**Powered glove for weak hands: product brief**

**Who and why**
- Research groups in hand rehabilitation need a wearable hand exoskeleton that opens and closes a weak left hand during everyday tasks.
- They run it in their own supervised studies, dry and indoors. 30 sets a year, each made to one adult's measurements.

**What it must do**
- Hold a half-litre bottle, 0.5 kg.
- Press with 6 N at a fingertip, finger straight.
- Bend each finger by at least 110° in total, and close within 1 s.
- Let the wearer set how far the thumb stands across the palm, for each task; the setting stays put.
- Run two hours on a charge at an average of 7 W.

**What it must fit**
- Reference middle finger: 59 mm from knuckle to middle joint, 42 mm to the end joint, 25 mm to the tip.
- Wrist held 30° back and 5° toward the little finger, as the therapists ask.
- At most 16 mm above the back of a finger.
- Any hard unit worn on the trunk: within 250 × 200 × 60 mm, for chests of 900 to 1,000 mm.
- The labs' wireless muscle-signal armband (93 g), and two trigger inputs on 3.5 mm jacks.

**Mass**
- At most 250 g on hand and forearm, without the armband.
- At most 1.2 kg in all.

**Safety**
- One press by the free hand cuts the drive.
- Without power, the free hand alone can release the wearer.

**Cost and maker**
- Parts below €2,500 a set, without the armband.
- The maker is a small mechatronics firm with a machine shop, several kinds of 3D printer, a sewing bench and electronics assembly. Subcontractors offer sheet work, casting, moulding, gear cutting, heat treatment, springs and surface finishing.

# The design

**1. What a bottle and a fingertip ask**

The bottle weighs 4.9 N. At a friction of 0.5, fingers and thumb must each press with 4.9 N. The harder case is 6 N at a straight middle finger. The load sits 118.5 mm from the middle of the knuckle joint, so the moment is 6 × 118.5 = 711 N mm. Whatever drives it has to fit under 16 mm.

**2. Nothing heavy on the hand**

A suitable gearmotor weighs 107 g. Two on the forearm would take 214 of the 250 g. They go in a backpack with the battery, and ropes in sheaths carry the work to the hand. A motor for each finger would add three more, 321 g, and break the 1.2 kg limit. So one motor closes four fingers and another closes the thumb.

**3. Fingers that bend without hinge pins**

- Pinned joints need cheeks on the wearer's joint axes, between the fingers, where there is no room.
- Cords along the finger only pull, so opening needs a second set, and they press the wearer's joints together.
- I use layers of spring strip in plastic guides. A fixed bottom blade bridges each joint, and a second layer 6.5 mm above it is pushed forward and bends the joint.

A 130° curl takes 6.48 × 2.27 = 14.7 mm of push, so the drive gets 16 mm.

The bottom blades are 0.2 to 0.3 mm of extra-hard 301 stainless. The worst is the middle joint: 0.25 mm thick, 60° over 25.5 mm, a radius of 24 mm. That gives 190,000 × 0.25 / (2 × 24.35) = 975 MPa, against a yield of about 1,850. Every grasp repeats that stress, so fatigue has to be tested, and the gap lengthened if the blade cracks early.

The 6 N would need 711 / 50 = 14.2 mm of lever at 50 N a finger. With the guide's roof, buckle and strap above it, that stands over 21 mm high. I keep the height limit, and at 50 N the force falls short.

**4. Thin strips that must push**

The driven blades are pairs of 0.2 mm strip, 3.3 mm wide, on 20° slopes. Bare over the 32 mm knuckle gap, one buckles at about 39.5 × 190,000 × 0.0022 / 32² = 16 N. A pair holds 32 N, and its share is 50 N. So packs of loose leaves lie on top and back them: two, three or four a slope, by joint. Nothing backs them from below, so a straight finger's pair can still bow toward the skin at 32 N; it needs a support there too. A pack of thin leaves bends at a lower stress than one thick strip. Over the shorter outer gaps the driven blades are necked to 2.4 and 1.6 mm, so that those joints bend as readily as the knuckle.

**5. Getting 200 N round the wrist**

A T-bar pushes all four fingers, with slots that let them spread. A short steel link takes the push round the 30° bend from a rack on the forearm.

Ropes straight to the T-bar would load the sheaths with 200 N. A winch of 12.5 mm radius on a pinion of 2.5 mm needs only 200 / 5 = 40 N. The motor's 0.33 N m on a 3.6 mm drum gives 92 N, so a little over half may be lost on the way. The sheaths' real loss has to be measured; if it is more, a stronger motor is needed, since a larger winch would close the fingers too slowly. At 245 rpm the rack moves at about 18 mm/s.

- **Teeth:** 200 N on a 4 mm face at module 0.5 is 100 MPa before any form factor, which is too much for acetal. Rack and pinion are hardened 420 stainless.
- **Bearings:** the pinion overhangs. The near bearing carries 213 × 11.25 / 6.95 = 345 N, so it is a 10 × 15 × 3; the far one is a 4 × 9 × 2.5.
- **Ropes:** 0.6 mm braided UHMWPE, because steel rope would not last on the small drum.

**6. A thumb that is set by hand and closed by motor**

A third motor for thumb position costs mass and money, and the free hand can do the job. A slider pushes a spring blade along a curved track across the knuckles, and foam friction is to hold it. It travels 39.3° at 92 mm radius, or 63 mm.

The thumb hangs on a ball link. Its winch rides in a carriage. The pinion shares its stroke: it pushes a brass rack back 2 mm, which bends the thumb's base, and drives the carriage forward 5.6 mm, which bends the two outer joints.

**7. A flat pack with taut ropes**

Motor and drum stood on end would be over 80 mm high, so both drives lie flat in a box 42 mm deep. Each sheath ends in a sprung slider. The spring, 0.42 N/mm compressed by 15 mm, holds about 6 N on the rope. The 11.1 V, 1.5 Ah battery sits in a sleeve below the box. A tab of the main board brings the trigger jacks to the bottom wall.

**8. Stopping, and getting out**

A stop button on the chest strap is in series with the power switch. With the power off, the bent blades push the drive back. I estimate 60 to 100 N of push against 40 to 75 N of drag, so the hand may stay partly bent, or at the worst not open at all. The free hand then lifts the finger buckles, turns the wrist winch out of its bayonet or pushes the thumb carriage back.

**9. Thirty sets, no two alike**

There are 29 different sintered shapes. At even €2,000 a mould, tooling would add 58,000 / 30 = €1,900 a set in the first year, and the guides change with each wearer. The cost aim rules moulds out.

**Making**

- **Guides, sliders, caps, T-bar, thumb frame, drive blocks:** laser-sintered PA12. Closed ways need no supports, but loose powder must get out. Bearing bores and the carriage's mesh faces are milled afterwards.
- **Hand body, forearm plate, cover, box:** filament-printed ABS. The plate's winch seat and rack backing are milled.
- **Blades:** laser-cut strip, left flat.
- **Winches, ferrules, sheath sliders:** turned. Winch housing, base, carriage cap and thumb rail: milled aluminium.
- **Racks and pinions:** racks milled, pinions hobbed. The finger rack and both pinions are hardened.
- **Bought:** gearmotors, bearings, ball link, battery, stop button, armband, forearm sleeve, screws.

**Assembly**

1. Bond the guides to their bottom blades and let them cure. Thread the top leaves in, slide the driven layer under them, and bond the tip cap last.
2. Set the fingers on the hand body's pegs. Slide rack and link into the forearm plate, then join the plate and body with two screws and two ties.
3. Lay on the T-bar and pin it to the link. Fit cover and knuckle bar.
4. Press both output winches on their pinions on the bench. Bond the thumb's stalk into the body, build the thumb and screw it to the stalk's ball. Thread in the opposition blade and fit its slider.
5. Build the wrist winch and turn it into its bayonet.
6. Fit drives and boards in the box. Pin the sheath sliders in, knot the ropes taut, and pull the pins. The sheaths are 1.0 m to the wrist and 1.2 m to the thumb.
7. Later slack is taken up at the threaded ferrules. The battery slides out for service.

**Check against the brief**

- **Bottle, 0.5 kg:** missed as a fingertip grip at a friction of 0.5. At its rated push the thumb tip gets 60 × 4.6 / 59 = 4.7 N of the 4.9 N needed, and bending its blades takes an estimated 22 to 28 N of that 60 N push. Held against the palm: to be tested. The thumb needs 4.9 × 59 / 4.6 + 28 = 91 N of push, so its winch must grow from 5 to at least 7.6 mm radius, and further if the blades prove stiffer; carriage, rack and blades have to be worked out for that. The free hand then pushes the carriage back against 7.6 / 5 = 1.5 times the motor's drag, which must be tried too.
- **Fingertip, 6 N:** missed. 50 × 6.5 / 118.5 = 2.7 N with all four fingers loaded, and 32 × 6.5 / 118.5 = 1.8 N if the blades bow downward. One finger pressing alone needs 711 / 6.5 = 109 N, which the drive can offer; its blades and leaves must be made to carry that without a set, at the cost of more push to bend them. To hold the bottle as well, all four fingers may take at most 200 − 4.9 × 118.5 / 6.5 = 111 N to bend; now it is an estimated 60 to 100 N, so the stiffer ones must be measured.
- **Bend, 110°:** met, 130° on every finger.
- **Closing, 1 s:** not shown. At the battery's nominal 11.1 V the 12 V motor drives the rack at about 17 mm/s, and the full stroke with its play takes 16 / 17 = 0.94 s, without run-up. On a nearly flat battery it is slower still: to be tested, and a faster motor of the same torque is needed if it takes over 1 s.
- **Thumb setting:** to be tested. Far out, the free blade bows and twists. The foam presses with only about 5 N, so the grip's pull along the track must be worked out, and the slider given notches if friction can't hold it.
- **Two hours:** met with a new battery, 11.1 × 1.5 / 7 = 2.4 h. Two hours take 84% of its charge, so a pack aged below 14 / 11.1 = 1.26 Ah must be replaced.
- **Joint spacing and wrist angles:** met, 58.8, 42.3 and 24.5 mm; 30° and 5°.
- **Height over a finger, 16 mm:** met on the four fingers, 13.9 mm at the strap round its buckle. The thumb's winch stands 18 to 20 mm over the thumb; the buyer must be asked whether the limit counts there, and if so the carriage must be made lower.
- **Trunk unit:** met, about 165 × 215 × 45 mm with plug and leads. The stop box with its button, 32 × 32 × 71 mm, fits too. The chest strap sets from 850 to 1,060 mm.
- **Armband and triggers:** met, by radio and two 3.5 mm jacks.
- **250 g on hand and forearm:** to be tested; estimated at 220 g.
- **1.2 kg in all:** met, specified at 961 g. A full-size harness may bring it to about 1.05 kg.
- **One-press stop:** met while the electronics are sound: the button releases the transistor that feeds motors and logic. If that fails shorted, the drive stays on, so a second break in the motors' supply must be added.
- **Release without power:** to be tested on wearers, with the ropes taut; a buckle or bayonet that jams must be changed.
- **€2,500:** not costed. One motor type, no moulds and a hand-set thumb serve it, but the parts must be priced before release.

One risk stays. The T-bar is rigid, so a single finger held fast could be offered an estimated 175 N, and its blades take a set from about 100 N. A lower force setting and the stop button are the only guards. Before anyone wears the glove, each finger needs an overload catch that lets go above the 109 N of a 6 N press, but before its strengthened blades take a set. The T-bar must then be able to run on over the held finger's slider, which it now meets after about 2 mm, so room for that has to be made under the cover.

The model that follows has none of the changes named above yet; they must be in and tested before release.

design.py (build123d, millimetres) builds the pieces and their assembly, and ends with product, the parts list, where each made piece names the folder of its shop programs. Its other words: bodies: what moves as one, the first standing still; joins: how the copies of a body hold; joints: a tree, each at 0 in the pose drawn; flexible: thin and springy; stops: copies that meet at the end of a range; loops: pins that close a linkage; couples: gears, screws, belts and cables; springs: their two ends; cables: drawn only; order: each copy with the way it comes from, and how far; show: about six seconds of the product at work; stands: false if it is held, hung or bolted down; mounted: what a wall, door or bench holds; yearly: how many are made in a year; spec: the ratings, loads, sizes and flows of such a product; drives: what moves each axis; tools: tool points with their payload. Part 1 of 4:

FILE: design.py
"""Wearable hand exoskeleton, left hand: leaf-spring fingers and thumb, worked through Bowden cables by two motors in a backpack."""
import math
from functools import cache
from typing import NamedTuple

from build123d import *


CUT, KEEP = Mode.SUBTRACT, Mode.INTERSECT
GAP = 0.25  # running clearance in printed pieces
BOND = 0.05  # glue line under a blade
PRESS = 0.02  # interference of a winch on its shaft
SEAT_FIT = 0.01  # interference of a bearing's ring in or on metal
SEAT_PLAY = 0.03  # play of a ring or rod that is set with retaining compound

# ---- Wrist. On the arm, x runs toward the fingers, y toward the little finger and z out of the back of the hand.
WRIST_HEIGHT, EXTENSION, DEVIATION = 96.7, 30, 5
FOREARM = Pos(0, 0, WRIST_HEIGHT)
HAND = FOREARM * Rot(0, -EXTENSION, 0)

# ---- Hand body: an arch of four facets, one for each finger. Levels are measured square to the floor's top.
ROLL_IN, ROLL_OUT, CREASE = 5, 17, 17
FLOOR, WALL_TOP, COVER_TOP, BAR_TOP = -2.4, 10.3, 11.8, 12.3
BODY_FRONT, BAR_REAR, COVER_FRONT = 67.5, 45.2, 47
BODY_PLAN = [(0, -33.5), (6.5, -33.8), (10, -32.5), (45, -39.5), (BODY_FRONT, -40), (BODY_FRONT, 42), (56, 42.5), (45, 39.5), (13, 32), (0, 21.5)]
ROOM_PLAN = [(6.2, -24), (9, -24), (9, -30.8), (45, -38), (70, -38.5), (70, 40.5), (56, 41), (45.4, 38), (13.6, 30.6), (6.2, 24.5)]
PIVOT_X, PIVOT_D, PIVOT_H = 12, 4, 1.7  # the fingers swing sideways on these pegs
PIVOT_SCREW_L, PIVOT_HEAD = 3.5, (6, 0.5)  # tight on its peg, the head keeps a finger's eye down and lets it turn
RIB_X, RIB_Y, RIB_GAP_Y = (24, 50), (-15, 21), (1, 10)  # the floor's two ribs: where they slope down, their outer sides, and the keel's room between them
RIB_TOP, RIB_SILL = 3.9, 2.4  # the T-bar's pin goes in over their top, and its stem runs over the sill
SPREAD_PIN_X, SPREAD_PIN_D, SPREAD_SLOT_W = 62.3, 2.2, 3.4
SPREAD_SLOTS = [(-ROLL_OUT, -16.8, -6.6), (-ROLL_IN, -14.2, -0.4), (ROLL_IN, 2, 15.6), (ROLL_OUT, 8.2, 16.8)]  # facet, from, to
REAR_SCREWS = [(-ROLL_IN, 3, -8.3), (ROLL_IN, 3, 8.3)]  # facet, x, y on it
CORNER_SCREW = (-ROLL_OUT, 5.2, -9.4)
BAR_SCREWS = [(-ROLL_OUT, 61.7, 0.9), (ROLL_OUT, 61.7, 3.8)]
WEDGE_POST = [(-7.7, -1.8), (5.3, -1.8), (5.3, 2.8), (3.3, 2.8), (-7.7, 0.9)]  # round the bar's second screw
PLATE_SCREWS = [(-ROLL_OUT, 58.5, -20.4), (-ROLL_OUT, 49, -19.8)]  # from below, into posts at the wall
SMALL_SCREW_D, SMALL_HEAD_D, SMALL_PILOT, SMALL_CLEAR = 1.7, 3, 1.35, 1.9
LARGE_SCREW_D, LARGE_HEAD_D, LARGE_PILOT, LARGE_CLEAR = 2.2, 4.2, 1.75, 2.4
FINE_SINK_D, FINE_HEAD_RIM = 3.6, 0.3  # countersink, and rim of the head, of an ISO 2009 M1.6 screw
KNUCKLE_PLATE_T, PALM_TAB_ROOT = 0.8, [(54, -3), (42, -15), (42, -22.4)]  # under the floor
PALM_TAB, KNUCKLE_LIP = [(67.5, -23), (81, -31), (84, -39.8), (95, -31.2), (93, -25.5), (87.5, -21), (78, -19.5), (72, -13), (72, -3)], [(72, -6), (71, 0), (69.4, 5), (67.8, 5), (67.8, -6)]
PALM_BAR, PALM_YAW, PALM_SLOT, PALM_EAR = (88.5, -34.5), 128.5, (2.7, 2.6, 10.6), (110, -18.2)  # the slot: its distance from the bar, and size
STRAP_W, STRAP_T, STRAP_SLOT, EAR_BAR_D = 10, 1, 11, 3.4
TAPE_T, CLOSURE_L = 1.5, 50  # mated hook and loop, and its length on the palm and forearm straps
PALM_BENDS = [(23, -14, 20), (88, -24, 18)]  # round the two edges of the palm
PRONGS, PRONG_W, PRONG_Z, PRONG_END, PRONG_RAMP, TIE_X = (13.25, -15.25), 7.5, (2, 7.8), -23, (3, 0.7), -13
HEEL_X, HEEL_SLOPE, WING_END = -11, 17, -5  # the prongs grow deeper toward the hand
TENON_W, TENON_TOP, TENON_END, PRONG_SCREW_X = 5, 5.8, -34, -19  # the tenons take the wrist's moment, and the screws the drive's pull

# ---- Fingers: three layers of spring strip in four guides
GUIDE_W, GUIDE_H, OUTER_GUIDE_H, GUIDE_R, COLLAR, COLLAR_L, CAP_WAIST = 12.4, 9.6, 9.8, 3, 0.4, 3.8, 0.3
BLADE_T, VEE, RIDGE, THUMB_RIDGE = 0.2, 20, 8, 6.1  # the driven layer lies as high as the guides allow, for its height is a digit's lever
WAY_PLAY, WAY_U, LEAD_IN, MOUTH_TWIST = 0.15, 4, (1, 0.25), 0.5  # under and over the upper layers, and their way's edge; depth and flare of a mouth, and the lift of its roof's corners
BOTTOM_T = {0: 0.2, 20: 0.25, 30: 0.3}  # from these gaps on: bent they stay under 1000 MPa, and as struts that open a stiff finger they buckle at 98 N or more
BOTTOM_W, BOTTOM_Z, BOTTOM_SEAT, BLADE_SLOT = 7, 0.8, 6, 0.8
BOND_HOLE_D, BOND_WINDOW_D, BOND_AT = 2, 2.4, 3.5  # epoxy goes in from below, and rivets the blade through its hole
DRIVEN_W, DRIVEN_U, NECKS, DRIVEN_SEAT, CAP_SEAT = 3.3, 1.95, (3.3, 2.4, 1.6), 5, 9
TOP_W, TOP_EAR, TOP_SEAT, EAR_L, THROAT, EAR_PLAY = 3.7, 5.1, 6, 1.5, 2.5, 0.4
TOP_LEAVES, TIGHT_GAP, TIGHT_LEAVES = {"MCP": 2, "PIP": 3, "DIP": 2}, 16, (4, 0.15)  # the top layer is a pack: as stiff as a thick strip, at a thin one's stress
SLIDER_W, PEG_D, LINK_L, LINK_LUG_L = 4.8, 1.3, 2 * DRIVEN_SEAT, 3
LINK_DEPTHS = (4.75, 3.45, 2.3)  # under the ridge: lug of the proximal slider, lug of the distal one, body of both
PUSH_PEG, PUSH_PEG_D, PUSH_PEG_TOP, PUSH_BAR_W, PUSH_BAR_TOP, PUSH_HEAD = 12, 4.4, 9.5, 5.5, 5.85, (20, 32)  # along the finger from its pivot
TONGUE_W, TONGUE_T, TROUGH_W, TROUGH_TOP, TROUGH_START, TUNNEL_START = 7.2, 1.6, 7.6, 5, 28, 42
JOINT_NAMES, FLEXION, LITTLE_FLEXION, THUMB_FLEXION = ("MCP", "PIP", "DIP"), (35, 60, 35), (45, 50, 35), (35, 35)  # a finger's 130 degrees are shared by its three joints
STUD_Y, STUD_D, STUD_HEAD_D = -2, 2.2, 3.8
BUCKLE_L, BUCKLE_Y, BUCKLE_Z, BUCKLE_FLOOR, BUCKLE_BAR, BUCKLE_BAR_D = 13, (-6, 9.5), (10.05, 12.65), 11.35, (6, 11.65), 2
KEYHOLE_SHIFT, KEYHOLE_CATCH, KEYHOLE_ARM, KEYHOLE_SLIT = 3.1, 0.4, 0.8, 0.6  # two arms catch under the stud's head, and bend 1.2 % to let it pass
KEYHOLE_SPAN, KEYHOLE_LEADS, RECESS_R = (-3.1, 4.3), (0.8, 0.5), (2.6, 0.8)  # the arms' root and tip, from the stud; heights of their lead-in and lead-out; corners of the head's recess
LEATHER_W, LEATHER_T, LEATHER_SEAM, FINGER_R, LITTLE_R, THUMB_R = 6.5, 1, 12, 8, 7, 11

# ---- Finger drive: rack, link and T-bar
STROKE = 16  # shuts the fingers, which takes 14.7, and takes up the play of pins and slots
MODULE, TEETH, SHIFT, BACKLASH = 0.5, 10, 0.3, 0.06
PITCH_R, TOOTH_PITCH = MODULE * TEETH / 2, math.pi * MODULE
PINION_TIP_R, PINION_SHAFT_D = PITCH_R + MODULE * (1 + SHIFT), 4
MESH = PITCH_R + SHIFT * MODULE  # from the pinion's axis to the rack's pitch line
WINCH_AT, SEAT_Z = (-56.3, 2.7), 6.8
RACK_X, RACK_Z, RACK_BACK, RACK_LAP, RACK_LAP_Y, RACK_GAPS = (-87, -33), (2.5, 6.5), -3.95, 6.5, -1.15, (-18, 9)
PUSH_LINK_Y, PUSH_LINK_T, PUSH_LINK_EYE, PUSH_LINK_BELLY, PIN_D, PIN_PLAY = -0.3, 1.5, 4.2, 3.2, 2, 0.03
RACK_PIN, TBAR_PIN = (-35.6, 4.5), (9.5, 5.2)  # x and z, on the forearm and on the hand
TBAR_PLAN, TBAR_LEVEL, TBAR_TRAVEL = [(13.3, -29.5), (29.5, -32), (29.5, 33), (13.3, 29.6)], (6.3, 10), STROKE + 1
TBAR_CHEEK, TBAR_PIN_L, KEEL_X, KEEL_Y, KEEL_Z, KEEL_PLAY = -5.3, 10, (6.7, 36.5), (4.1, 6.7), -1.5, 0.2  # the keel is long, so that one loaded finger doesn't cock it

# ---- Forearm plate and wrist winch
PLATE_REAR, PLATE_Y, PLATE_TOP, PLATE_LOW, WING_Z = -115, (-19, 17), 9.6, -5, -1.6
BED_R, BED_CREST, HOOD_Y = 36, (-70, 0.5, -1), (-8, 6)
SPINE_Y, SPINE_TOP, HOOD_STEP = (-6, 1), 8.8, (-5, 7.3)  # a rib runs back from the winch; y and z of the step beside the hood
ARM_STRAP_X, ARM_EAR = -98, (29, 0.5)
WINCH_D, WINCH_BORE, BASE_T, HOUSING_TOP, HOUSING_EDGE_R, BLEND_R = 34, 27.4, 3, 11.2, 2, 1.6
WINCH_R, WINCH_Z, ROPE_Z, TUBE_D, TUBE_END, PORT_ANGLE = 12.5, (3.8, 6.9), 5.7, 5.4, -20, -12
ROPE_D = 0.6  # braided UHMWPE, 500 N: unlike steel rope it lasts on the motors' small drums
LUG_ANGLES, LUG_W, LUG_T, LUG_R, BAYONET = (7, -51, 162), 4.6, 1.1, 19.2, 18
UNDERCUT_D, UNDERCUT_H, UNDERCUT_END, NOTCH_FLARE = 10, 1.4, -2, [(16.3, 4.2), (18.3, 2.6)]  # a disc cutter's way, which ends just past the locked lug; room of the lugs' blends
LATCH_X, LATCH_Y, LATCH_T, BARB_AT, BARB_H, BARB_SLOT_W = (-66, -41), 12.8, 2.4, (8, 10.8), 0.8, 3
LATCH_ROOM, LATCH_TAB = 2, (4.5, (14, 19.5), (5.5, 11))  # a fingertip frees it with about 5 N
MESH_PLAY, MESH_PAD_L = 0.05, 10  # the faces that set a rack's mesh are milled after printing
BASE_SCREW_R, OUT_BEARING, OUT_BEARING_Z = 15.35, (4, 5.2, 9, 2.5), (0.5, 7.7)  # bore, inner ring, outside, width
HUB_BEARING = (10, 11.6, 15, 3)  # next to the overhung pinion it carries 350 N
PILOT_D, PILOT_H, BEARING_BOSS_D, SHAFT_WAY_D = WINCH_BORE - 0.06, 0.5, 13, 13.6
HOUSING_LEVELS, HOUSING_THREAD = (7.5, 9.8, 10.2), (4.2, 5.4)  # boss, ceiling and bearing seat; thread and drilled depth
KNOT_POCKET_D, KNOT_INSET, ROPE_HOLE_D, FLANGE_T = 2, 1.9, 0.8, 0.5
FERRULE_D, FERRULE_AF, FERRULE_L, SHEATH_D = 3.6, 3.2, 2.6, 1.8
FERRULE_TAIL, FERRULE_THREAD, SPIGOT_L, THUMB_SPIGOT_L, ROPE_WAY_D = (2.8, 4), (3, 0.5), 9, 5, 2.5  # screwed out, a ferrule tightens its rope

# ---- Opposition: a blade in a curved track, pushed by a slider
TRACK_X, TRACK_W, TRACK_R, TRACK_CREST, TRACK_WALL = 52, 13, 92, 14.7, 1.9
TRACK_START, TRACK_END, HOOK_R, HOOK_END = 22.5, -26, 22, -76.5  # degrees from the crest
SLOT_ENDS, SLOT_W, SLIDER_AT, SLIDER_SIZE, SLIDER_LEVEL = (19.3, -26), 3, 3.7, (11, 18), (2.2, 4.6)
SLIDER_LUG, SLIDER_SCREW_PITCH, SLIDER_SCREW_Z, SHOE_T = 4.5, 3.5, 4.1, 2
PAD_T, PAD_RECESS = 1.5, 0.6  # foam, squeezed by a third: it presses with about 5 N
OPPOSITION_W, OPPOSITION_T, OPPOSITION_LEAD, OPPOSITION_FREE = 5.3, 0.2, 4.5, 28.5
OPPOSITION_EYE_D, OPPOSITION_SPIGOT = 3.4, (3, 0.35)  # the blade turns on a spigot, and the screw is tight on its top

# ---- Thumb: x from the ball joint to the tip, z out from the underside of its guides
BALL_AT, BALL_Z, BALL_D, BALL_W = (-3, -50.7, -35.2), 4.75, 5.8, 7
THUMB_ON_HAND = Pos(BALL_AT) * Rot(0, 0, -16) * Rot(0, 14, 0) * Rot(82, 0, 0) * Pos(0, 0, -BALL_Z)
STALK_NECK, STALK_ROOT, STALK_L, BALL_LINK_L, LINK_COLLAR = (-0.9, 5.4, BALL_Z), (3.2, -31.8, -5.3), 26, 16, (5.7, 1.2)
STALK_D, STALK_SEAT, STALK_BEND_R = 2.5, 18, 10  # at its root it bends into the body's rear wall
DOWEL, STALK_HOLE_D, STALK_PIN_AT = (1, 5), 1.1, 3  # a cross pin near the stalk's end takes the grip's torque, which would undo a thread
EYE_TILT = 27  # the ball tilts 30 degrees in its eye; set so, its shoulders bear on the eye, which takes the thumb's moment
SHOE_X, REAR_BLOCK, FRONT_BLOCK, BLOCK_TOP = (10, 14), (20.5, 26), (57, 61), 11.2
THUMB_BASE_Z, THUMB_HEEL_Z, THUMB_HEEL_X = -1, -3, (22, 28, 38)  # a heel under the rear block takes the moment of the rack's stop; its two ends, and where it runs out
RAIL_W, RAIL_Z, RAIL_WALL, RAIL_MOUTH, RAIL_SLOT_Z = 13, (1.5, 6.5), 1.2, 8, (2.7, 5.5)
CARRIAGE_X, CARRIAGE_W, DECK_Z, CAP_FRONT, CAP_TOP, CAP_LEG = (28.3, 49.3), 15, (6.75, 11.2), 47.8, 17, (3.5, 1.3, 8.2)
THUMB_PINION_X, THUMB_WINCH_R, THUMB_WINCH_Z, THUMB_ROPE_Z, THUMB_ROOM_D = 38, 5, (11.2, 14.7), 13.7, 12
CAP_PILOT_D, CAP_PILOT_H = THUMB_ROOM_D - 0.06, 0.4  # milled with the lower bearing's seat, it puts the upper one in line
THUMB_BEARING, THUMB_BEARING_Z, CAP_SCREW_X = (2, 3.1, 5, 1.5), (5.8, 14.8), (30.2, 45.8)
THUMB_RACK_X, THUMB_RACK_Z, THUMB_RACK_BACK, THUMB_RACK_GAPS = (10.8, 60.8), (7.7, 10.1), -5.05, (-14, 12)
THUMB_STROKE, CMC_STROKE, CMC_FLEXION, STOP_PIN = 7.6, 2, 15, (24, -4.9)
STOP_NOTCH = (STOP_PIN[0] - 0.55, STOP_PIN[0] + CMC_STROKE + 0.55), STOP_PIN[1] + 0.6  # its ends and floor
CMC_W, CMC_HINGE_X, CMC_TAB, CAP_HEAD_ROOM = 5, 6, 6.5, 3

# ---- Worn on the forearm
SLEEVE_T, SLEEVE_TOP = 0.8, -2.9
SLEEVE_ROWS = [(-158, 41, 37.5, 0), (-140, 39.5, 36, 0.5), (-120, 37.5, 34.5, 1), (-98, 34.5, 33, 1.3), (-70, 32, 30, 1), (-38, 32, 27, 1.5), (-10, 33, 25.5, 3), (8, 35, 26, 2.5)]  # x, half width, half height, y
SLEEVE_EDGE, SLEEVE_HEMS, HEM_T = Pos(-156, 0) * Rot(0, -23, 0), (15, (-4, 7.5)), 0.6
PODS, POD, POD_RIM, ARMBAND_R, ARMBAND_PHASE = 8, (45, 21, 10), 1.8, 47.5, 0
ARMBAND = FOREARM * Pos(-192.5, 0, -45.5) * Rot(0, -12, 0)
ARM_BEND = (1.4, -36.4, 35.7)  # the forearm strap round the sleeve

# ---- Backpack on its harness, as worn: x to the wearer's right, y up the spine, z away from the back
PACK = Plane((-440, -230, 270), x_dir=(0, -1, 0), z_dir=(-1, 0, 0)).location
WEBBING_W, WEBBING_T, TAPE_W = 38, 1.5, 36
CHEST_Y, CHEST_W, CHEST_DEPTH, CHEST_R, CHEST_LAP = -100, 330, 190, (35, 75), 176  # 945 round; the lap in front sets it from 850 to 1060
SHOULDER_AT, SHOULDER_SPLAY, SHOULDER_RISE, SHOULDER_R = (21, -22), 22, 215, (70, 110)
BREAST_STRAP_Y = -78  # in front the shoulder straps meet on a patch, and one strap sets their length on the chest strap
SIDE_STRAP_AT, SIDE_STRAP_ANGLE, SIDE_STRAP_L = (67, -53), 43, 102
PATCH_AT, PATCH_DIAMOND, PATCH_PITCH = (97, -92), (68, 54), 26
STOP_X, STOP_BOX, STOP_HOLE_D = 71, (32, 44), 16.2  # on the chest, under the sound hand
BOX_W, BOX_L, BOX_H, BOX_WALL, BOX_SIDE, BOX_CORNER, BOX_CROWN = 150, 110, 42, 2, 20, 15, 300
LID_SCREWS, LID_RIB = [(x, y) for x in (-69, 69) for y in (-47, 26)], (9, 7)
CABLE_EXIT, LEAD_EXIT, GROMMET = (38.5, 11), (52, 11), (8, 5, 11, 1.5, 1.8)  # hole, bore, flange, panel and flange's thickness
LEAD_TIE_Y, LEAD_TIE_W, LEAD_TIE_Z = -45.5, 4.4, (7.5, 9.9, 13.3)  # a tie holds the leads of battery and stop button on a bar
DRIVE_AT, DRIVE_Z = [(9.5, 4), (42.5, 23)], 19  # face of the finger motor and of the thumb motor
MOTOR_D, GEARBOX_L, MOTOR_L, ENCODER_L, MOTOR_PCD, MOTOR_BOSS, MOTOR_SHAFT = 22, 18, 32, 3, 17, 12, (4, 12, 3.5)
MOTOR_PLATE, MOTOR_PLATE_SCREW = (37, 23, 2), 14.8
DRUM_R, DRUM_Z, IN_BEARING, IN_BEARING_Z, SET_SCREW_Z = 3.6, (15, 23), (10, 11.6, 15, 4), (10, 24), 7.4
DRIVE_BLOCK_H, DRIVE_BLOCK_END, BARREL_X, BARREL_Z, BARREL_BORE = 24, 29.5, (-45, -10), (11.5, 26.5), 6.5
DRIVE_ROPES, DRIVE_FEET = [(DRUM_R, 16.5), (-DRUM_R, 21.5)], [(10, 19), (-25, 23)]
SPRING_WIRE, SPRING_D, SPRING_COILS, SPRING_FREE, SPRING_L = 0.6, 6, 20, 34, 19  # 0.42 N/mm and 6 N: the ropes stay on their drums, and rub so little that the blades can run them back
SPRING_TRAVEL, RIGGING_HOLE_D = (-10, 2), 1.7  # the long way out takes up the slack rope and its bedding-in; a 1.5 pin holds both sliders in while the ropes are knotted
SHEATH_SLIDER_X = BARREL_X[0] - SPRING_TRAVEL[0]
SHEATH_SLIDER_D, SHEATH_SEAT, STOP_CAP_T, STOP_CAP_SCREWS = 6.1, 14, 1.5, [(-5, 14.5), (5.5, 23.5)]
BOARD_T, MAIN_BOARD, MAIN_BOARD_AT, MAIN_HOLES = 1.6, (60, 54), Pos(-42.5, -13, 7), [(x, y) for y in (23.5, -23.5) for x in (-26.5, 26.5)]
BATTERY_SOCKET, MOTOR_SOCKETS, PANEL_SOCKET = (17.5, -21.5), [(26.3, -8), (26.3, 9)], (-26, -1)  # on the main board
JACKS_X, JACK_TAB, JACK_Z = (-15.3, -4), ((-21, 1.8), (-39.5, 0)), 2.8  # a tab of the board takes the trigger jacks to the bottom wall
CONTROL_BOARD, CONTROL_AT, CONTROL_HOLES = (50, 28), (66.4, -5, 16.4), [(-22, 0), (22, 0)]  # on the side of the sound hand
PANEL_Y, PANEL_TOP = (-25, 13), 28  # the tray's wall rises behind the controls
SLIDE_POT, BUTTONS, SLIDE_SWITCH, LEDS = (-2, -7), [(-14, 6), (-4, 6)], (11, 4.5), [(17, y) for y in (-11, -7, -3)]  # on the control board
CONTROL_SOCKET, STOP_SOCKET = (12.3, 10.7), (21.6, -8.5)  # on its back
BATTERY, BATTERY_HOLDER_L, STEM_W, STEM_H, PLUG_AT = (72, 35, 22), 62, 9, 18, (66, -140, 1)
BATTERY_PAD, BATTERY_ROOM = (20, 12, 2), (1.2, 1.5)  # foam takes up a pack's spread in size and its swelling; extra width and height
BACK_PAD, BACK_PAD_Y = (120, 60), -15  # clear of all the box's screws


def sin(degrees):
    return math.sin(math.radians(degrees))


def cos(degrees):
    return math.cos(math.radians(degrees))


def tan(degrees):
    return math.tan(math.radians(degrees))


def about(width, middle=0):
    return middle - width / 2, middle + width / 2


def block(x, y, z, mode=Mode.ADD):
    """A box between two limits on each axis."""
    with Locations((sum(x) / 2, sum(y) / 2, sum(z) / 2)):
        Box(abs(x[1] - x[0]), abs(y[1] - y[0]), abs(z[1] - z[0]), mode=mode)


def rod(d, span, at=(0, 0), axis="z", mode=Mode.ADD):
    """A cylinder between two limits on an axis; at is its place on the other two."""
    middle, (a, b) = sum(span) / 2, at
    place = {"x": Pos(middle, a, b) * Rot(0, 90, 0), "y": Pos(a, middle, b) * Rot(90, 0, 0), "z": Pos(a, b, middle)}[axis]
    with Locations(place):
        Cylinder(d / 2, abs(span[1] - span[0]), mode=mode)


def prism(section, span, axis="x", mode=Mode.ADD):
    """Extrudes a sketch, or a list of corners, between two limits on an axis. The section lies in the other two, in the order x, y, z."""
    if isinstance(section, list):
        with BuildSketch() as sketch:
            Polygon(*section, align=None)
        section = sketch.sketch
    plane = {"x": Plane.YZ.offset(min(span)), "y": Plane.XZ.offset(-max(span)), "z": Plane.XY.offset(min(span))}[axis]
    extrude(plane * section, amount=abs(span[1] - span[0]), dir=plane.z_dir, mode=mode)


def turned(profile):
    """Revolves a list of (radius, z) about z."""
    with BuildSketch(Plane.XZ) as sketch:
        Polygon(*profile, align=None)
    revolve(sketch.sketch, Axis.Z)


def mirrored(half):
    """The corners of a section from those of its right half."""
    return half + [(-a, b) for a, b in half[::-1] if abs(a) > 1e-6]


def point(place, x=0, y=0, z=0):
    return [round(v, 4) for v in (place * Pos(x, y, z)).position]


def way(place, x=0, y=0, z=0):
    return [round(v, 6) for v in (place * Pos(x, y, z)).position - place.position]


class Run(NamedTuple):
    """The middle line of a strap or bent blade: from start, along heading, a length for each straight and (radius, angle to the left) for each bend."""
    start: tuple
    heading: float
    moves: tuple

    def stations(self):
        """Place and heading at the start, and at the middle and end of every move."""
        (a, b), heading = self.start, self.heading
        out = [(a, b, heading)]
        for move in self.moves:
            for _ in range(2):
                angle = move[1] / 2 if isinstance(move, tuple) else 0
                chord = 2 * move[0] * abs(sin(angle / 2)) if angle else move / 2
                a, b, heading = a + chord * cos(heading + angle / 2), b + chord * sin(heading + angle / 2), heading + angle
                out.append((a, b, heading))
        return out

    def section(self, right, left):
        """The face between two offsets from the line; left is positive."""
        sides = [[(a - n * sin(h), b + n * cos(h)) for a, b, h in self.stations()] for n in (right, left)]
        with BuildSketch() as sketch:
            with BuildLine():
                for side in sides:
                    for k, move in enumerate(self.moves):
                        ThreePointArc(*side[2 * k:2 * k + 3]) if isinstance(move, tuple) else Line(side[2 * k], side[2 * k + 2])
                Line(sides[0][0], sides[1][0])
                Line(sides[0][-1], sides[1][-1])
            make_face()
        return sketch.sketch


def taut(*posts):
    """The run of a strap pulled round posts (a, b, radius): to the left where the radius is positive; the two ends have none."""
    legs = []
    for (a0, b0, r0), (a1, b1, r1) in zip(posts, posts[1:]):
        apart = math.hypot(a1 - a0, b1 - b0)
        legs.append((math.degrees(math.atan2(b1 - b0, a1 - a0) - math.asin((r1 - r0) / apart)), math.sqrt(apart ** 2 - (r1 - r0) ** 2)))
    moves = [legs[0][1]]
    for (_, _, r), (before, _), (after, length) in zip(posts[1:], legs, legs[1:]):
        moves += [(abs(r), (after - before) % 360 if r > 0 else -((before - after) % 360)), length]
    return Run(posts[0][:2], legs[0][0], tuple(moves))


def facet(roll, x=0, y=0, level=0):
    """A place on one facet of the hand's arch."""
    side = math.copysign(CREASE, roll) if abs(roll) == ROLL_OUT else 0
    return Pos(0, side, -abs(side) * tan(ROLL_IN)) * Rot(-roll, 0, 0) * Pos(x, y, level)


def arch(level, reach=60):
    """The corners, across the hand, of the arch at one level."""
    ridge, crease = level / cos(ROLL_IN), (ROLL_IN + ROLL_OUT) / 2
    y, z = CREASE + ridge * sin(crease), ridge * cos(crease) - CREASE * tan(ROLL_IN)
    edge = z - (reach - y) * tan(ROLL_OUT)
    return [(-reach, edge), (-y, z), (0, ridge), (y, z), (reach, edge)]


def vault(plan, low, high):
    """The solid over a plan between two levels of the arch."""
    with BuildPart() as solid:
        prism(arch(low) + arch(high)[::-1], (-10, 110))
        prism(plan, (-40, 40), "z", KEEP)
    return solid.part


def oblong(x, y):
    return [(x[0], y[0]), (x[1], y[0]), (x[1], y[1]), (x[0], y[1])]


def vee(u, n, ridge=RIDGE):
    """y and z of a point that lies u down the right slope of the blades' V and n above it."""
    return u * cos(VEE) + n * sin(VEE), ridge - u * sin(VEE) + n * cos(VEE)


def vee_ridge(n, ridge=RIDGE):
    return 0, ridge + n / cos(VEE)


def slope(side, x=0, n=0, ridge=RIDGE):
    """A place on the left (1) or right (-1) slope of the V."""
    return Pos(x, 0, ridge) * Rot(-side * VEE, 0, 0) * Pos(0, 0, n)


class Digit(NamedTuple):
    """A finger or the thumb, tailored to the wearer: the lengths of its guides, the first from its pivot, and of the gaps between them."""
    name: str
    place: Location
    guides: tuple
    gaps: tuple
    joints: tuple = JOINT_NAMES
    flexion: tuple = FLEXION
    spread: tuple = ()
    height: float = OUTER_GUIDE_H
    ridge: float = RIDGE

    def start(self, k):
        return sum(self.guides[:k]) + sum(self.gaps[:k])

    def end(self, k):
        return self.start(k) + self.guides[k]

    def at(self, x, y=0, z=0):
        return self.place * Pos(x, y, z)

    def driven(self, k):
        """Rear and front end of the driven blades over gap k; in a link slider they butt on the next pair."""
        first = (CARRIAGE_X if self.name == "Thumb" else PUSH_HEAD)[1] - DRIVEN_SEAT
        return self.start(k) + DRIVEN_SEAT if k else first, self.start(k + 1) + (DRIVEN_SEAT if k + 1 < len(self.gaps) else CAP_SEAT)

    def leaves(self, k):
        """Number and thickness of the top blades on each slope of gap k."""
        return TIGHT_LEAVES if self.gaps[k] < TIGHT_GAP else (TOP_LEAVES[self.joints[k]], BLADE_T)

    def levels(self, k):
        """Floor and roof of the way at gap k, above the driven blades' underside."""
        return -WAY_PLAY, BLADE_T + BOND + math.prod(self.leaves(k)) + WAY_PLAY

    def feed(self, angles, n=BLADE_T / 2):
        """How far a layer slides for these bends: their sum times its lever over the bottom blade."""
        return round((vee(DRIVEN_U, n, self.ridge)[1] - BOTTOM_Z - BOND - BLADE_T / 2) * math.radians(sum(angles)), 1)


def mount(roll, y, yaw):
    return HAND * facet(roll, PIVOT_X, y, 0.2) * Rot(0, 0, yaw)


INDEX = Digit("Index finger", mount(-ROLL_OUT, 2.3, -12), (70, 24, 17, 15), (32, 25.5, 19), spread=(-4, 0.7))
MIDDLE = Digit("Middle finger", mount(-ROLL_IN, 0.2, -3), (69, 30, 20, 15), (32, 25.5, 19), spread=(-6, 1))
RING = Digit("Ring finger", mount(ROLL_IN, 10.6, 1.5), (64, 27, 17.5, 15), (32, 25.5, 19), spread=(-1, 2.2))
LITTLE = Digit("Little finger", mount(ROLL_OUT, 3.8, 11), (58, 21, 15.5, 12), (25.5, 19, 14), flexion=LITTLE_FLEXION, spread=(-1, 1.2))
THUMB = Digit("Thumb", HAND * THUMB_ON_HAND, (FRONT_BLOCK[1], 20.5, 19.5), (20.5, 15.5), ("MCP", "IP"), THUMB_FLEXION, height=8, ridge=THUMB_RIDGE)
FINGERS = (INDEX, MIDDLE, RING, LITTLE)
DIGITS = (*FINGERS, THUMB)
BOTTOM_BLADES = {32: "Long bottom blade", 25.5: "Medium bottom blade", 19: "Short bottom blade", 14: "End bottom blade", 20.5: "Thumb MCP bottom blade", 15.5: "Thumb IP bottom blade"}  # by the gap that they bridge

WINCH = FOREARM * Pos(*WINCH_AT, SEAT_Z) * Rot(0, 0, -DEVIATION)
BARB_SLOT = Rot(0, 0, DEVIATION) * Pos(BARB_AT)  # in the winch's base
UNDERCUT_R = LUG_R + 0.3 - UNDERCUT_D / 2
WRIST = Rot(0, EXTENSION, 0)  # the forearm as seen from the hand
PALM = facet(-ROLL_OUT, *PALM_BAR, FLOOR - KNUCKLE_PLATE_T / 2) * Rot(0, 0, PALM_YAW)
DRIVES = [PACK * Pos(x, y, DRIVE_Z) * Rot(-90, 0, 0) for x, y in DRIVE_AT]  # z along the motor's shaft, y toward the floor of the box
CONTROL = Plane(CONTROL_AT, x_dir=(0, 1, 0), z_dir=(1, 0, 0)).location


def on_track(angle, level=0):
    """A place on the opposition track, in the hand."""
    return Pos(TRACK_X, 0, TRACK_CREST - TRACK_R) * Rot(-angle, 0, 0) * Pos(0, 0, TRACK_R + level)


def track_run(start, *beyond):
    """The opposition blade's line from an angle on the track, through the hook."""
    _, y, z = on_track(start).position
    return Run((y, z), 180 - start, ((TRACK_R, start - TRACK_END), 1, (HOOK_R, TRACK_END - HOOK_END), *beyond))


OPPOSITION_START = SLIDER_AT + math.degrees(OPPOSITION_LEAD / TRACK_R)
OPPOSITION_RUN = track_run(OPPOSITION_START, OPPOSITION_FREE + OPPOSITION_W / 2)
OPPOSITION_PIVOT = Pos(TRACK_X, *track_run(OPPOSITION_START, OPPOSITION_FREE).stations()[-1][:2]) * Rot(-HOOK_END, 0, 0)
STALK_WAY = (Vector(STALK_ROOT) - (THUMB_ON_HAND * Pos(STALK_NECK)).position).normalized()
STALK = Plane(STALK_ROOT, z_dir=STALK_WAY).location  # z runs toward the body
STALK_SOCKET = Pos(STALK_ROOT) * Rot(ROLL_OUT - 90, 0, 0)  # z runs along the rear wall
SOCKET_WAY = Vector(way(STALK_SOCKET, 0, 0, 1))
STALK_BEND, STALK_PLANE = STALK_WAY.get_angle(SOCKET_WAY), Plane(STALK_ROOT, x_dir=STALK_WAY.cross(SOCKET_WAY).cross(STALK_WAY), z_dir=STALK_WAY).location
STALK_PIN = STALK_PLANE * Pos(0, 0, STALK_PIN_AT - STALK_L) * Rot(90, 0, 0)
LINK_REAR, LINK_FRONT = (FOREARM * Pos(RACK_PIN[0], PUSH_LINK_Y, RACK_PIN[1])).position, (HAND * Pos(TBAR_PIN[0], PUSH_LINK_Y, TBAR_PIN[1])).position
PUSH_LINK_L = (LINK_FRONT - LINK_REAR).length
PUSH_LINK = Plane(LINK_REAR, x_dir=LINK_FRONT - LINK_REAR, z_dir=(0, -1, 0)).location


# ---------------------------------------------------------------- Fingers

def guide_section(grow=0, height=GUIDE_H):
    with BuildSketch() as sketch:
        Rectangle(GUIDE_W + 2 * grow, height + grow, align=(Align.CENTER, Align.MIN))
        fillet(sketch.vertices().group_by(Axis.Y)[-1], GUIDE_R + grow)
        fillet(sketch.vertices().group_by(Axis.Y)[0], 0.8)
    return sketch.sketch


def vee_section(digit, edge, levels, lift=0):
    """A V-shaped slot between two levels above the driven blades' underside; lift raises the outer corners of its roof."""
    low, high = levels
    return mirrored([vee_ridge(low, digit.ridge), *[vee(u, n, digit.ridge) for u, n in ((edge, low), (edge, high + lift), (0, high))]])


def vee_mouth(digit, levels, face, inward):
    """Flares a slot's end, so that the blades find it. Its roof is twisted, so that bent top blades can roll flatter"""
    (depth, flare), (low, high) = LEAD_IN, levels
    mouth = []
    for x, grow in ((0, flare), (depth, 0), (THROAT, 0)):
        with BuildSketch(Plane.YZ.offset(face + inward * x), mode=Mode.PRIVATE) as section:
            Polygon(*vee_section(digit, WAY_U + grow, (low - grow, high + grow), MOUTH_TWIST * (1 - x / THROAT)), align=None)
        mouth.append(section.sketch.face())
    loft(mouth, ruled=True, mode=CUT)


def bottom_seat(face, inward):
    """A blind slot with a flared mouth: its end sets the joint's gap, and it keeps the epoxy from the sliders"""
    (depth, flare), low, high = LEAD_IN, BOTTOM_Z, BOTTOM_Z + BLADE_SLOT
    section = [(0, low - flare), (depth, low), (BOTTOM_SEAT + BOND, low), (BOTTOM_SEAT + BOND, high), (depth, high), (0, high + flare)]
    prism([(face + inward * x, z) for x, z in section], about(BOTTOM_W + 2 * GAP), "y", CUT)
    rod(BOND_WINDOW_D, (-2, high), (face + inward * BOND_AT, 0), mode=CUT)


def blade_way(digit, k, rear, front):
    """The way toward gap k. The top blades lie on the driven ones, and keep them from buckling; their rear ears run in a pocket, behind its throat."""
    pocket = max(rear, front - THROAT - top_travel(digit, k) - EAR_L - GAP), front - THROAT
    prism(vee_section(digit, TOP_EAR + GAP, digit.levels(k)), pocket, mode=CUT)
    prism(vee_section(digit, WAY_U, digit.levels(k)), (rear, front), mode=CUT)
    vee_mouth(digit, digit.levels(k), front, -1)


def top_seat(digit, k):
    """Takes the top blades of gap k dry: a short pocket holds their front ears both ways"""
    prism(vee_section(digit, TOP_EAR + GAP, digit.levels(k)), (THROAT, THROAT + EAR_L + 2 * GAP), mode=CUT)
    prism(vee_section(digit, WAY_U, digit.levels(k)), (0, TOP_SEAT + 2 * GAP), mode=CUT)
    vee_mouth(digit, digit.levels(k), 0, 1)


def slider_way(digit, span, depth):
    """For a slider that reaches so far under the ridge"""
    block(span, about(SLIDER_W + 2 * GAP), (digit.ridge - depth - GAP, digit.ridge - WAY_PLAY), CUT)


def link_ways(digit, k):
    """The ways through guide k. A finger's slider meets a step with its lug when the joints beyond are shut, and the next slider passes over that step.
    The thumb's goes in from the front, so there the top blades' ears end the bend."""
    length, (lug, passing) = digit.guides[k], LINK_DEPTHS[k + 2 - len(digit.gaps):][:2]
    top_seat(digit, k - 1)
    blade_way(digit, k, TOP_SEAT + 2 * GAP, length)
    slider_way(digit, (0, length), lug if digit is THUMB else passing)
    slider_way(digit, (0, LINK_LUG_L + digit.feed(digit.flexion[k:])), lug)
    bottom_seat(0, 1)
    bottom_seat(length, -1)


def guide_body(length, height, collar=COLLAR, waist=0):
    prism(guide_section(-waist, height + waist), (0, length))
    for span in ((0, COLLAR_L), (length - COLLAR_L, length)):
        prism(guide_section(collar, height), span)


def make_base_guide(finger):
    front = finger.end(0)
    with BuildPart() as guide:
        with BuildSketch():
            Circle(TONGUE_W / 2)
            Polygon((0, -TONGUE_W / 2), (TROUGH_START, -TROUGH_W / 2), (TROUGH_START, TROUGH_W / 2), (0, TONGUE_W / 2), align=None)
            Circle(PIVOT_D / 2 + 0.2, mode=CUT)
        extrude(amount=TONGUE_T)  # tongue, with its eye on the body's peg
        block((TROUGH_START, TUNNEL_START), about(TROUGH_W), (0, TROUGH_TOP))  # open trough that the T-bar passes over
        prism(guide_section(), (TUNNEL_START, front))
        prism(guide_section(COLLAR), (front - COLLAR_L, front))
        rod(SPREAD_PIN_D, (GUIDE_H - 0.5, BAR_TOP - 0.6), (spread_pin(finger), 0))
        blade_way(finger, 0, TUNNEL_START, front)
        block((TROUGH_START, TUNNEL_START), about(PUSH_BAR_W + 2 * GAP), (TONGUE_T, TROUGH_TOP), CUT)
        slider_way(finger, (TROUGH_START, front), LINK_DEPTHS[0])
        slider_way(finger, (TROUGH_START, PUSH_HEAD[1] + TBAR_TRAVEL + 1), RIDGE - TONGUE_T - GAP)
        bottom_seat(front, -1)
    return guide.part


def spread_pin(finger):
    """How far from its pivot a finger carries the pin that runs in the knuckle bar."""
    return round((SPREAD_PIN_X - PIVOT_X) / way(HAND.inverse() * finger.place * Rot(0, 0, sum(finger.spread) / 2), 1)[0], 1)


def make_proximal_guide(finger):
    with BuildPart() as guide:
        guide_body(finger.guides[1], finger.height)
        link_ways(finger, 1)
    return guide.part


def make_buckle_guide(digit):
    length = digit.guides[-2]
    with BuildPart() as guide:
        guide_body(length, digit.height)
        with Locations((length / 2, STUD_Y, digit.height - GUIDE_H)):
            rod(STUD_D, (GUIDE_H - 0.5, BUCKLE_FLOOR + 0.3))
            rod(STUD_HEAD_D, (BUCKLE_FLOOR + 0.2, BUCKLE_FLOOR + 1.5))
        fillet(guide.edges().group_by(Axis.Z)[-1], 0.6)
        link_ways(digit, len(digit.gaps) - 1)
    return guide.part

def make_tip_cap(digit):
    """Anchors all the layers."""
    length, seat = digit.guides[-1], digit.levels(-1)
    with BuildPart() as cap:
        guide_body(length, digit.height, waist=CAP_WAIST)
        fillet(cap.edges().group_by(Axis.X)[-1], 0.9)
        with BuildSketch(Plane.XZ):
            with Locations((length / 2, digit.height / 2 - 1)):
                SlotOverall(length - 2 * COLLAR_L - 1.2, 2.6)  # pad on each side of the waist
        extrude(amount=GUIDE_W / 2 + COLLAR, both=True)
        bottom_seat(0, 1)
        prism(vee_section(digit, WAY_U, seat), (0, CAP_SEAT + BOND), mode=CUT)
        vee_mouth(digit, seat, 0, 1)
        rod(BOND_WINDOW_D, (0, digit.ridge), (CAP_SEAT - BOND_WINDOW_D / 2, 0), mode=CUT)  # lets the powder out, and the epoxy in
    return cap.part


def make_bottom_blade(gap):
    with BuildPart() as blade:
        with BuildSketch():
            RectangleRounded(gap + 2 * BOTTOM_SEAT, BOTTOM_W, 1)
            with GridLocations(gap + 2 * BOND_AT, 0, 2, 1):
                Circle(BOND_HOLE_D / 2, mode=CUT)
        extrude(amount=max(thickness for least, thickness in BOTTOM_T.items() if gap >= least))
    return blade.part


def make_driven_blade(digit, k):
    """Its neck is tuned to the joint, so that the shorter outer gaps bend as readily as the knuckle. Inside the guides it is full width, and runs on their ledges."""
    rear, front = digit.driven(k)
    length, neck, gap = front - rear, NECKS[k + 3 - len(digit.gaps)], digit.gaps[k]
    with BuildPart() as blade:
        with BuildSketch():
            with Locations((length / 2, 0)):
                Rectangle(length, DRIVEN_W)
            if neck < DRIVEN_W:
                with Locations([(digit.end(k) + gap / 2 - rear, side * (neck / 2 + 4)) for side in (1, -1)]):
                    RectangleRounded(gap, 8, 3.5, mode=CUT)
            with Locations((DRIVEN_SEAT / 2, 0), (length - DRIVEN_SEAT / 2, 0)):
                Circle(PEG_D / 2 + 0.1, mode=CUT)  # for the sliders' pegs
        extrude(amount=BLADE_T / 2, both=True)
    return blade.part


def top_travel(digit, k):
    """A little more than the joint's range takes. Under load the pack bows until the ears catch, which is before it yields."""
    return digit.feed([digit.flexion[k]], digit.levels(k)[1] - WAY_PLAY) + EAR_PLAY


def top_rear(digit, k):
    return digit.end(k) - THROAT - top_travel(digit, k) - EAR_L


def make_top_blade(digit, k):
    """One leaf of a pack. It has an ear at each end, but the last joint's is bonded in the cap with the other layers, and has none there."""
    front, last = digit.start(k + 1) - top_rear(digit, k), k + 1 == len(digit.gaps)
    with BuildPart() as blade:
        with BuildSketch():
            Rectangle(front + (CAP_SEAT if last else TOP_SEAT), TOP_W, align=Align.MIN)
            with Locations([(x, 0) for x in ([0] if last else [0, front + THROAT + BOND])]):
                Rectangle(EAR_L, TOP_EAR, align=Align.MIN)
        extrude(amount=digit.leaves(k)[1] / 2, both=True)
    return blade.part


def slider_head(span, floor, rise=-BOND, pegs=()):
    """A V-shaped seat for the driven blades, with the pegs that place them; these end flush, so that the top blades slide over them."""
    half, ridge = SLIDER_W / 2, vee_ridge(rise)
    prism(mirrored([(half, floor), (half, ridge[1] - half * tan(VEE)), ridge]), span)
    for side in (1, -1):
        for x in pegs:
            with Locations(slope(side, x)):
                rod(PEG_D, (-0.5, BLADE_T), (0, side * DRIVEN_U))


@cache
def make_link_slider(k):
    """Joins the driven blades of two joints inside a guide; its lug ends their travel"""
    with BuildPart() as slider:
        slider_head((0, LINK_L), RIDGE - LINK_DEPTHS[-1], pegs=about(DRIVEN_SEAT, LINK_L / 2))
        block((0, LINK_LUG_L), about(SLIDER_W), (RIDGE - LINK_DEPTHS[k], RIDGE - LINK_DEPTHS[-1]))
        chamfer(slider.edges().group_by(Axis.X)[-1].filter_by(lambda edge: (edge @ 0.5).Z < RIDGE - 1), 0.4)
    return slider.part


@cache
def make_push_slider():
    """Takes the T-bar's push to the first pair of driven blades; its bar bears 155 N, more than they do"""
    (shoulder, front), floor = PUSH_HEAD, TONGUE_T + GAP
    seat = front - DRIVEN_SEAT
    with BuildPart() as slider:
        with BuildSketch(Plane.XY.offset(floor)):
            SlotCenterPoint(((PUSH_PEG + shoulder) / 2, 0), (PUSH_PEG, 0), PUSH_BAR_W)
        extrude(amount=PUSH_BAR_TOP - floor)
        rod(PUSH_PEG_D, (PUSH_BAR_TOP, PUSH_PEG_TOP), (PUSH_PEG, 0))
        chamfer(slider.edges().group_by(Axis.Z)[-1], 0.3)
        slider_head(PUSH_HEAD, floor, pegs=[front - DRIVEN_SEAT / 2])
        slider_head((shoulder, seat - BOND), floor, 0.45)
    return slider.part


@cache
def make_buckle():
    """Clicks down over the stud's head at the front of its keyhole, and the strap draws it to the seat at the rear. However slack the strap, it comes off only if it is lifted."""
    (low, high), (root, tip), (lead_in, lead_out), head = BUCKLE_Z, KEYHOLE_SPAN, KEYHOLE_LEADS, STUD_HEAD_D / 2
    throat, front = head - KEYHOLE_CATCH, KEYHOLE_SHIFT + head + 0.1
    half, tongue, skin = throat + KEYHOLE_ARM + KEYHOLE_SLIT, throat - 2 * GAP, BUCKLE_FLOOR + 2 * GAP
    with BuildPart() as buckle:
        with BuildSketch(Plane.XY.offset(low)) as plate:
            Polygon(*oblong(about(BUCKLE_L), BUCKLE_Y), align=None)
            fillet(plate.vertices().group_by(Axis.Y)[0], 4)
            fillet(plate.vertices().group_by(Axis.Y)[-1], 1.5)
            with Locations((0, BUCKLE_Y[1])):
                RectangleRounded(LEATHER_W - 1, 1.6, 0.6)  # nib, for a fingernail
            with Locations((0, BUCKLE_BAR[0])):
                Rectangle(LEATHER_W + 1, BUCKLE_BAR_D + 2 * LEATHER_T + 0.2, mode=CUT)
        extrude(amount=high - low)
        rod(BUCKLE_BAR_D, about(LEATHER_W + 3), BUCKLE_BAR, "x")
        with BuildSketch(Plane(Pos(0, STUD_Y, low))) as room:  # under the plate, round the seat's tongue
            Polygon(*oblong(about(2 * half), (root, front)), align=None)
            fillet(room.vertices().group_by(Axis.Y)[-1], RECESS_R[1])
            Polygon(*oblong(about(2 * tongue), (root, -STUD_D / 2 - 0.15)), align=None, mode=CUT)
        extrude(amount=skin - low, mode=CUT)
        with BuildSketch(Plane(Pos(0, STUD_Y, BUCKLE_FLOOR))) as recess:
            Polygon(*oblong(about(2 * half), (-head - 2 * GAP, front)), align=None)
            for end, radius in zip((0, -1), RECESS_R):
                fillet(recess.vertices().group_by(Axis.Y)[end], radius)
        extrude(amount=high - BUCKLE_FLOOR, mode=CUT)
        for side in (1, -1):
            block((side * throat, side * (throat + KEYHOLE_ARM)), (STUD_Y + root, STUD_Y + tip), (low, BUCKLE_FLOOR))
        for z, height, radii in ((low, lead_in, (head + 0.1, throat)), (BUCKLE_FLOOR - lead_out, lead_out, (throat, head + 0.1))):
            with Locations((0, STUD_Y + KEYHOLE_SHIFT, z + height / 2)):
                Cone(*radii, height, mode=CUT)
    return buckle.part


def digit_strap_run(radius):
    """From the thumb side of the guide, round the digit, and round the buckle's bar; the tail is sewn to the strap at the wearer's size."""
    skin = LEATHER_T / 2 + BOND
    corner = (GUIDE_W / 2 - GUIDE_R, GUIDE_H - GUIDE_R, GUIDE_R + skin)
    posts = [(-GUIDE_W / 2 - skin, corner[1], 0), (-GUIDE_W / 2 - skin - 3, 1, -3), (0, -radius - 0.5, radius + LEATHER_T / 2), corner, (*BUCKLE_BAR, -BUCKLE_BAR_D / 2 - skin)]
    y, z, heading = taut(*posts, (GUIDE_W, 0, 0)).stations()[10]
    beside = LEATHER_T + BOND
    return taut(*posts, (y - LEATHER_SEAM * cos(heading) + beside * sin(heading), z - LEATHER_SEAM * sin(heading) - beside * cos(heading), 0))


@cache
def make_digit_strap(radius):
    with BuildPart() as strap:
        prism(digit_strap_run(radius).section(-LEATHER_T / 2, LEATHER_T / 2), about(LEATHER_W))
    return strap.part


# ---------------------------------------------------------------- Hand module

def body_plan():
    with BuildSketch() as plan:
        Polygon(*BODY_PLAN, align=None)
        fillet(plan.vertices().sort_by_distance((*BODY_PLAN[0], 0))[0], 4)
    return plan.sketch


def countersunk(place, head=SMALL_HEAD_D, clear=SMALL_CLEAR, depth=4):
    """A countersunk clearance hole down from a place."""
    with Locations(place):
        CounterSinkHole(clear / 2, head / 2 + 0.05, depth, counter_sink_angle=90)
        rod(head + 0.1, (0, 1), mode=CUT)


def cross_slot(place, y, width, levels):
    """A slot along the y of a place."""
    with BuildSketch(Plane(place * Pos(0, sum(y) / 2, levels[0]))) as slot:
        SlotOverall(y[1] - y[0], width, rotation=90)
    extrude(slot.sketch, amount=levels[1] - levels[0], mode=CUT)


def eased(shell):
    """Chamfers the sharp lower edges along both sides of a vault."""
    under = shell.faces().filter_by(lambda face: face.normal_at().Z < -0.5)
    return shell.solid().chamfer(0.5, None, under.edges().filter_by(lambda edge: abs((edge @ 0.5).Y) > CREASE + 5 and (edge @ 0.5).X > 7 and abs((edge % 0.5).X) > 0.5))


def heel(x):
    """A point on the prongs' sloping underside."""
    return x, PRONG_Z[0] - (x - HEEL_X) * tan(HEEL_SLOPE)


def tenon_y(y):
    inner = min(about(PRONG_W, y), key=abs)
    return sorted((inner, inner + math.copysign(TENON_W, y)))


def floor_ribs():
    """They flare round the fingers' eyes into the rear wall, and carry the drive's moment from there along the floor"""
    (start, end), half = RIB_X, TROUGH_W / 2 + GAP
    with BuildPart() as ribs:
        add(vault(oblong((0, end), RIB_Y), FLOOR, TBAR_LEVEL[0] - 2 * GAP))
        prism([(0, RIB_TOP), (start, RIB_TOP), (end, FLOOR), (end, WALL_TOP), (0, WALL_TOP)], RIB_Y, "y", CUT)
        for finger in FINGERS:
            with BuildSketch(Plane(HAND.inverse() * finger.place)):
                Circle(half)
                Polygon((0, -half), (end, end * tan(finger.spread[0]) - half), (end, end * tan(finger.spread[1]) + half), (0, half), align=None)
            extrude(amount=WALL_TOP, both=True, mode=CUT)
        block((0, end), (TBAR_CHEEK - 2 * GAP, KEEL_Y[1]), (RIB_SILL, WALL_TOP), CUT)
        block((0, end), RIB_GAP_Y, (FLOOR, WALL_TOP), CUT)
    return ribs.part


def wedge_post():
    """Holds the knuckle bar down; its foot fills the room that ring and little finger leave as they spread"""
    with BuildPart() as post:
        with BuildSketch(Plane(facet(*BAR_SCREWS[1], -1))):
            Polygon(*WEDGE_POST, align=None)
        extrude(amount=WALL_TOP + 1)
        with Locations(HAND.inverse() * RING.place * Rot(0, 0, RING.spread[1])):
            block((0, BODY_FRONT), about(GUIDE_W + GAP), (FLOOR, WALL_TOP), CUT)
    return post.part


def make_hand_body():
    """Lies on the back of the hand; its two prongs set the wrist's angle."""
    with BuildPart() as room:
        add(eased(vault(ROOM_PLAN, 0, 20)))
        add(floor_ribs(), mode=CUT)
        add(wedge_post(), mode=CUT)
        with Locations(facet(*BAR_SCREWS[0])):
            block(about(5), about(3.6), (-1, WALL_TOP), CUT)
        with Locations([facet(*screw) for screw in PLATE_SCREWS]):
            block(about(4.4), (-4, 1.8), (-1, 3.2), CUT)
    with BuildPart() as body:
        add(eased(vault(body_plan(), FLOOR, WALL_TOP)))
        for y, flare in zip(PRONGS, (21, -23)):
            inner, outer = sorted(about(PRONG_W, y), key=abs)
            with BuildPart(mode=Mode.PRIVATE) as prong:
                prism([(PRONG_END, inner), (PRONG_END, outer), (-10, outer), (1.5, flare), (1.5, inner)], (PLATE_LOW, PRONG_Z[1]), "z")
                prism([(PRONG_END, PRONG_Z[0]), heel(HEEL_X), heel(2), (2, PLATE_LOW), (PRONG_END, PLATE_LOW)], (-30, 30), "y", CUT)
                prism([(PRONG_END, PRONG_Z[1] - PRONG_RAMP[1]), (PRONG_END + PRONG_RAMP[0], PRONG_Z[1]), (PRONG_END, PRONG_Z[1])], (-30, 30), "y", CUT)
                block((TENON_END, PRONG_END), tenon_y(y), (PRONG_Z[0], TENON_TOP))
                chamfer(prong.edges().group_by(Axis.X)[0], 0.6)
                rod(LARGE_PILOT, (PRONG_Z[0], PRONG_Z[1] - 0.8), (PRONG_SCREW_X, y), mode=CUT)
            add(WRIST * prong.part)
        with Locations(WRIST):
            block((RACK_X[1] + STROKE, 0), (RACK_BACK, PUSH_LINK_Y - 1.4), RACK_Z)  # stops the rack where the fingers are shut
        with Locations(PALM * Pos(PALM_EAR[0], 0, PALM_EAR[1])):
            rod(EAR_BAR_D, about(STRAP_SLOT + 2), axis="y")
            for side, reach in ((1, 5), (-1, 11)):
                cheek = about(2.4, side * (STRAP_SLOT / 2 + 1.2))
                rod(6, cheek, axis="y")
                block((-reach, 0), cheek, about(6))
        add(room.part, mode=CUT)
        add(vault(oblong((0, 90), (-50, 50)), WALL_TOP, 20), mode=CUT)
        with Locations([facet(*screw) for screw in REAR_SCREWS + BAR_SCREWS]):
            rod(SMALL_PILOT, (3.2, 14), mode=CUT)
        with Locations(facet(*CORNER_SCREW)):
            rod(LARGE_PILOT, (5.3, 14), mode=CUT)
        with Locations([facet(*screw) for screw in PLATE_SCREWS]):
            rod(SMALL_PILOT, (FLOOR - 1, 4), mode=CUT)
        with Locations([HAND.inverse() * finger.place for finger in FINGERS]):
            rod(PIVOT_D, (-1.2, PIVOT_H))
            rod(SMALL_PILOT, (FLOOR - 1, PIVOT_H), mode=CUT)
        with Locations(STALK):
            block(about(24), about(12), (-6, 0), CUT)
        with Locations(STALK_SOCKET):
            rod(STALK_D + 0.2, (0, STALK_SEAT + BOND), mode=CUT)  # the thumb's stalk is bonded in
            rod(STALK_D + 1.4, (-4, 3), mode=CUT)
        block((KEEL_X[0] - GAP, KEEL_X[1] + TBAR_TRAVEL), (KEEL_Y[0] - KEEL_PLAY, KEEL_Y[1] + KEEL_PLAY), (KEEL_Z - 0.1, 1), CUT)  # groove for the T-bar's keel
        block((-0.1, KEEL_X[0]), about(PUSH_LINK_T + 1, PUSH_LINK_Y), (0.8, 12), CUT)  # way of the push link
    return body.part


def make_cover():
    with BuildPart() as cover:
        add(vault(body_plan(), WALL_TOP, COVER_TOP))
        block((COVER_FRONT, 90), (-50, 50), (-20, 20), CUT)
        for screw in REAR_SCREWS:
            countersunk(facet(*screw, COVER_TOP))
        countersunk(facet(*CORNER_SCREW, COVER_TOP), LARGE_HEAD_D, LARGE_CLEAR)
    return cover.part


def make_knuckle_bar():
    """Holds the fingers and the cover's front edge down, and carries the opposition track."""
    run = track_run(TRACK_START)
    with BuildPart() as bar:
        add(vault(body_plan(), WALL_TOP, BAR_TOP))
        block((-1, BAR_REAR), (-50, 50), (-20, 20), CUT)
        prism(run.section(-TRACK_WALL, TRACK_WALL), about(TRACK_W, TRACK_X))
        prism(run._replace(moves=run.moves[:1]).section(0, SHOE_T + 1.5), about(TRACK_W, TRACK_X))
        add(vault(oblong((0, 90), (-40.3, 50)), 0, WALL_TOP), mode=CUT)
        add(vault(oblong((0, COVER_FRONT + 0.2), (-40, 50)), 0, COVER_TOP + BOND), mode=CUT)
        way_x = about(OPPOSITION_W + 2 * GAP, TRACK_X)
        prism(track_run(TRACK_START + 1, 1).section(-GAP, 0.4), way_x, mode=CUT)
        for start, end, levels, x in ((TRACK_START + 7, TRACK_END, (-GAP, SHOE_T + 0.55), way_x), (TRACK_START + 7, TRACK_START + 1, (0, 5), way_x), (*SLOT_ENDS, (-3, 0), about(SLOT_W, TRACK_X))):
            prism(track_run(start)._replace(moves=((TRACK_R, start - end),)).section(*levels), x, mode=CUT)  # way of the shoe, and its mouth; slot of the slider
        for roll, *y in SPREAD_SLOTS:
            cross_slot(facet(roll, SPREAD_PIN_X), y, SPREAD_SLOT_W, (WALL_TOP - 1, BAR_TOP + 1))
        for screw in BAR_SCREWS:
            countersunk(facet(*screw, BAR_TOP))
    return bar.part


def make_knuckle_plate():
    """Lies under the index finger's facet; its tab takes the palm strap between thumb and index."""
    with BuildPart() as plate:
        with BuildSketch() as outline:
            Polygon(*PALM_TAB, *PALM_TAB_ROOT, align=None)
            fillet(outline.vertices(), 1.5)
            Polygon(*KNUCKLE_LIP, align=None)
            with Locations(Pos(PALM_BAR) * Rot(0, 0, PALM_YAW) * Pos(PALM_SLOT[0], 0)):
                RectangleRounded(*PALM_SLOT[1:], 0.3, mode=CUT)
            with Locations([screw[1:] for screw in PLATE_SCREWS]):
                Circle(SMALL_CLEAR / 2 + 0.05, mode=CUT)
        extrude(amount=-KNUCKLE_PLATE_T)
    return plate.part
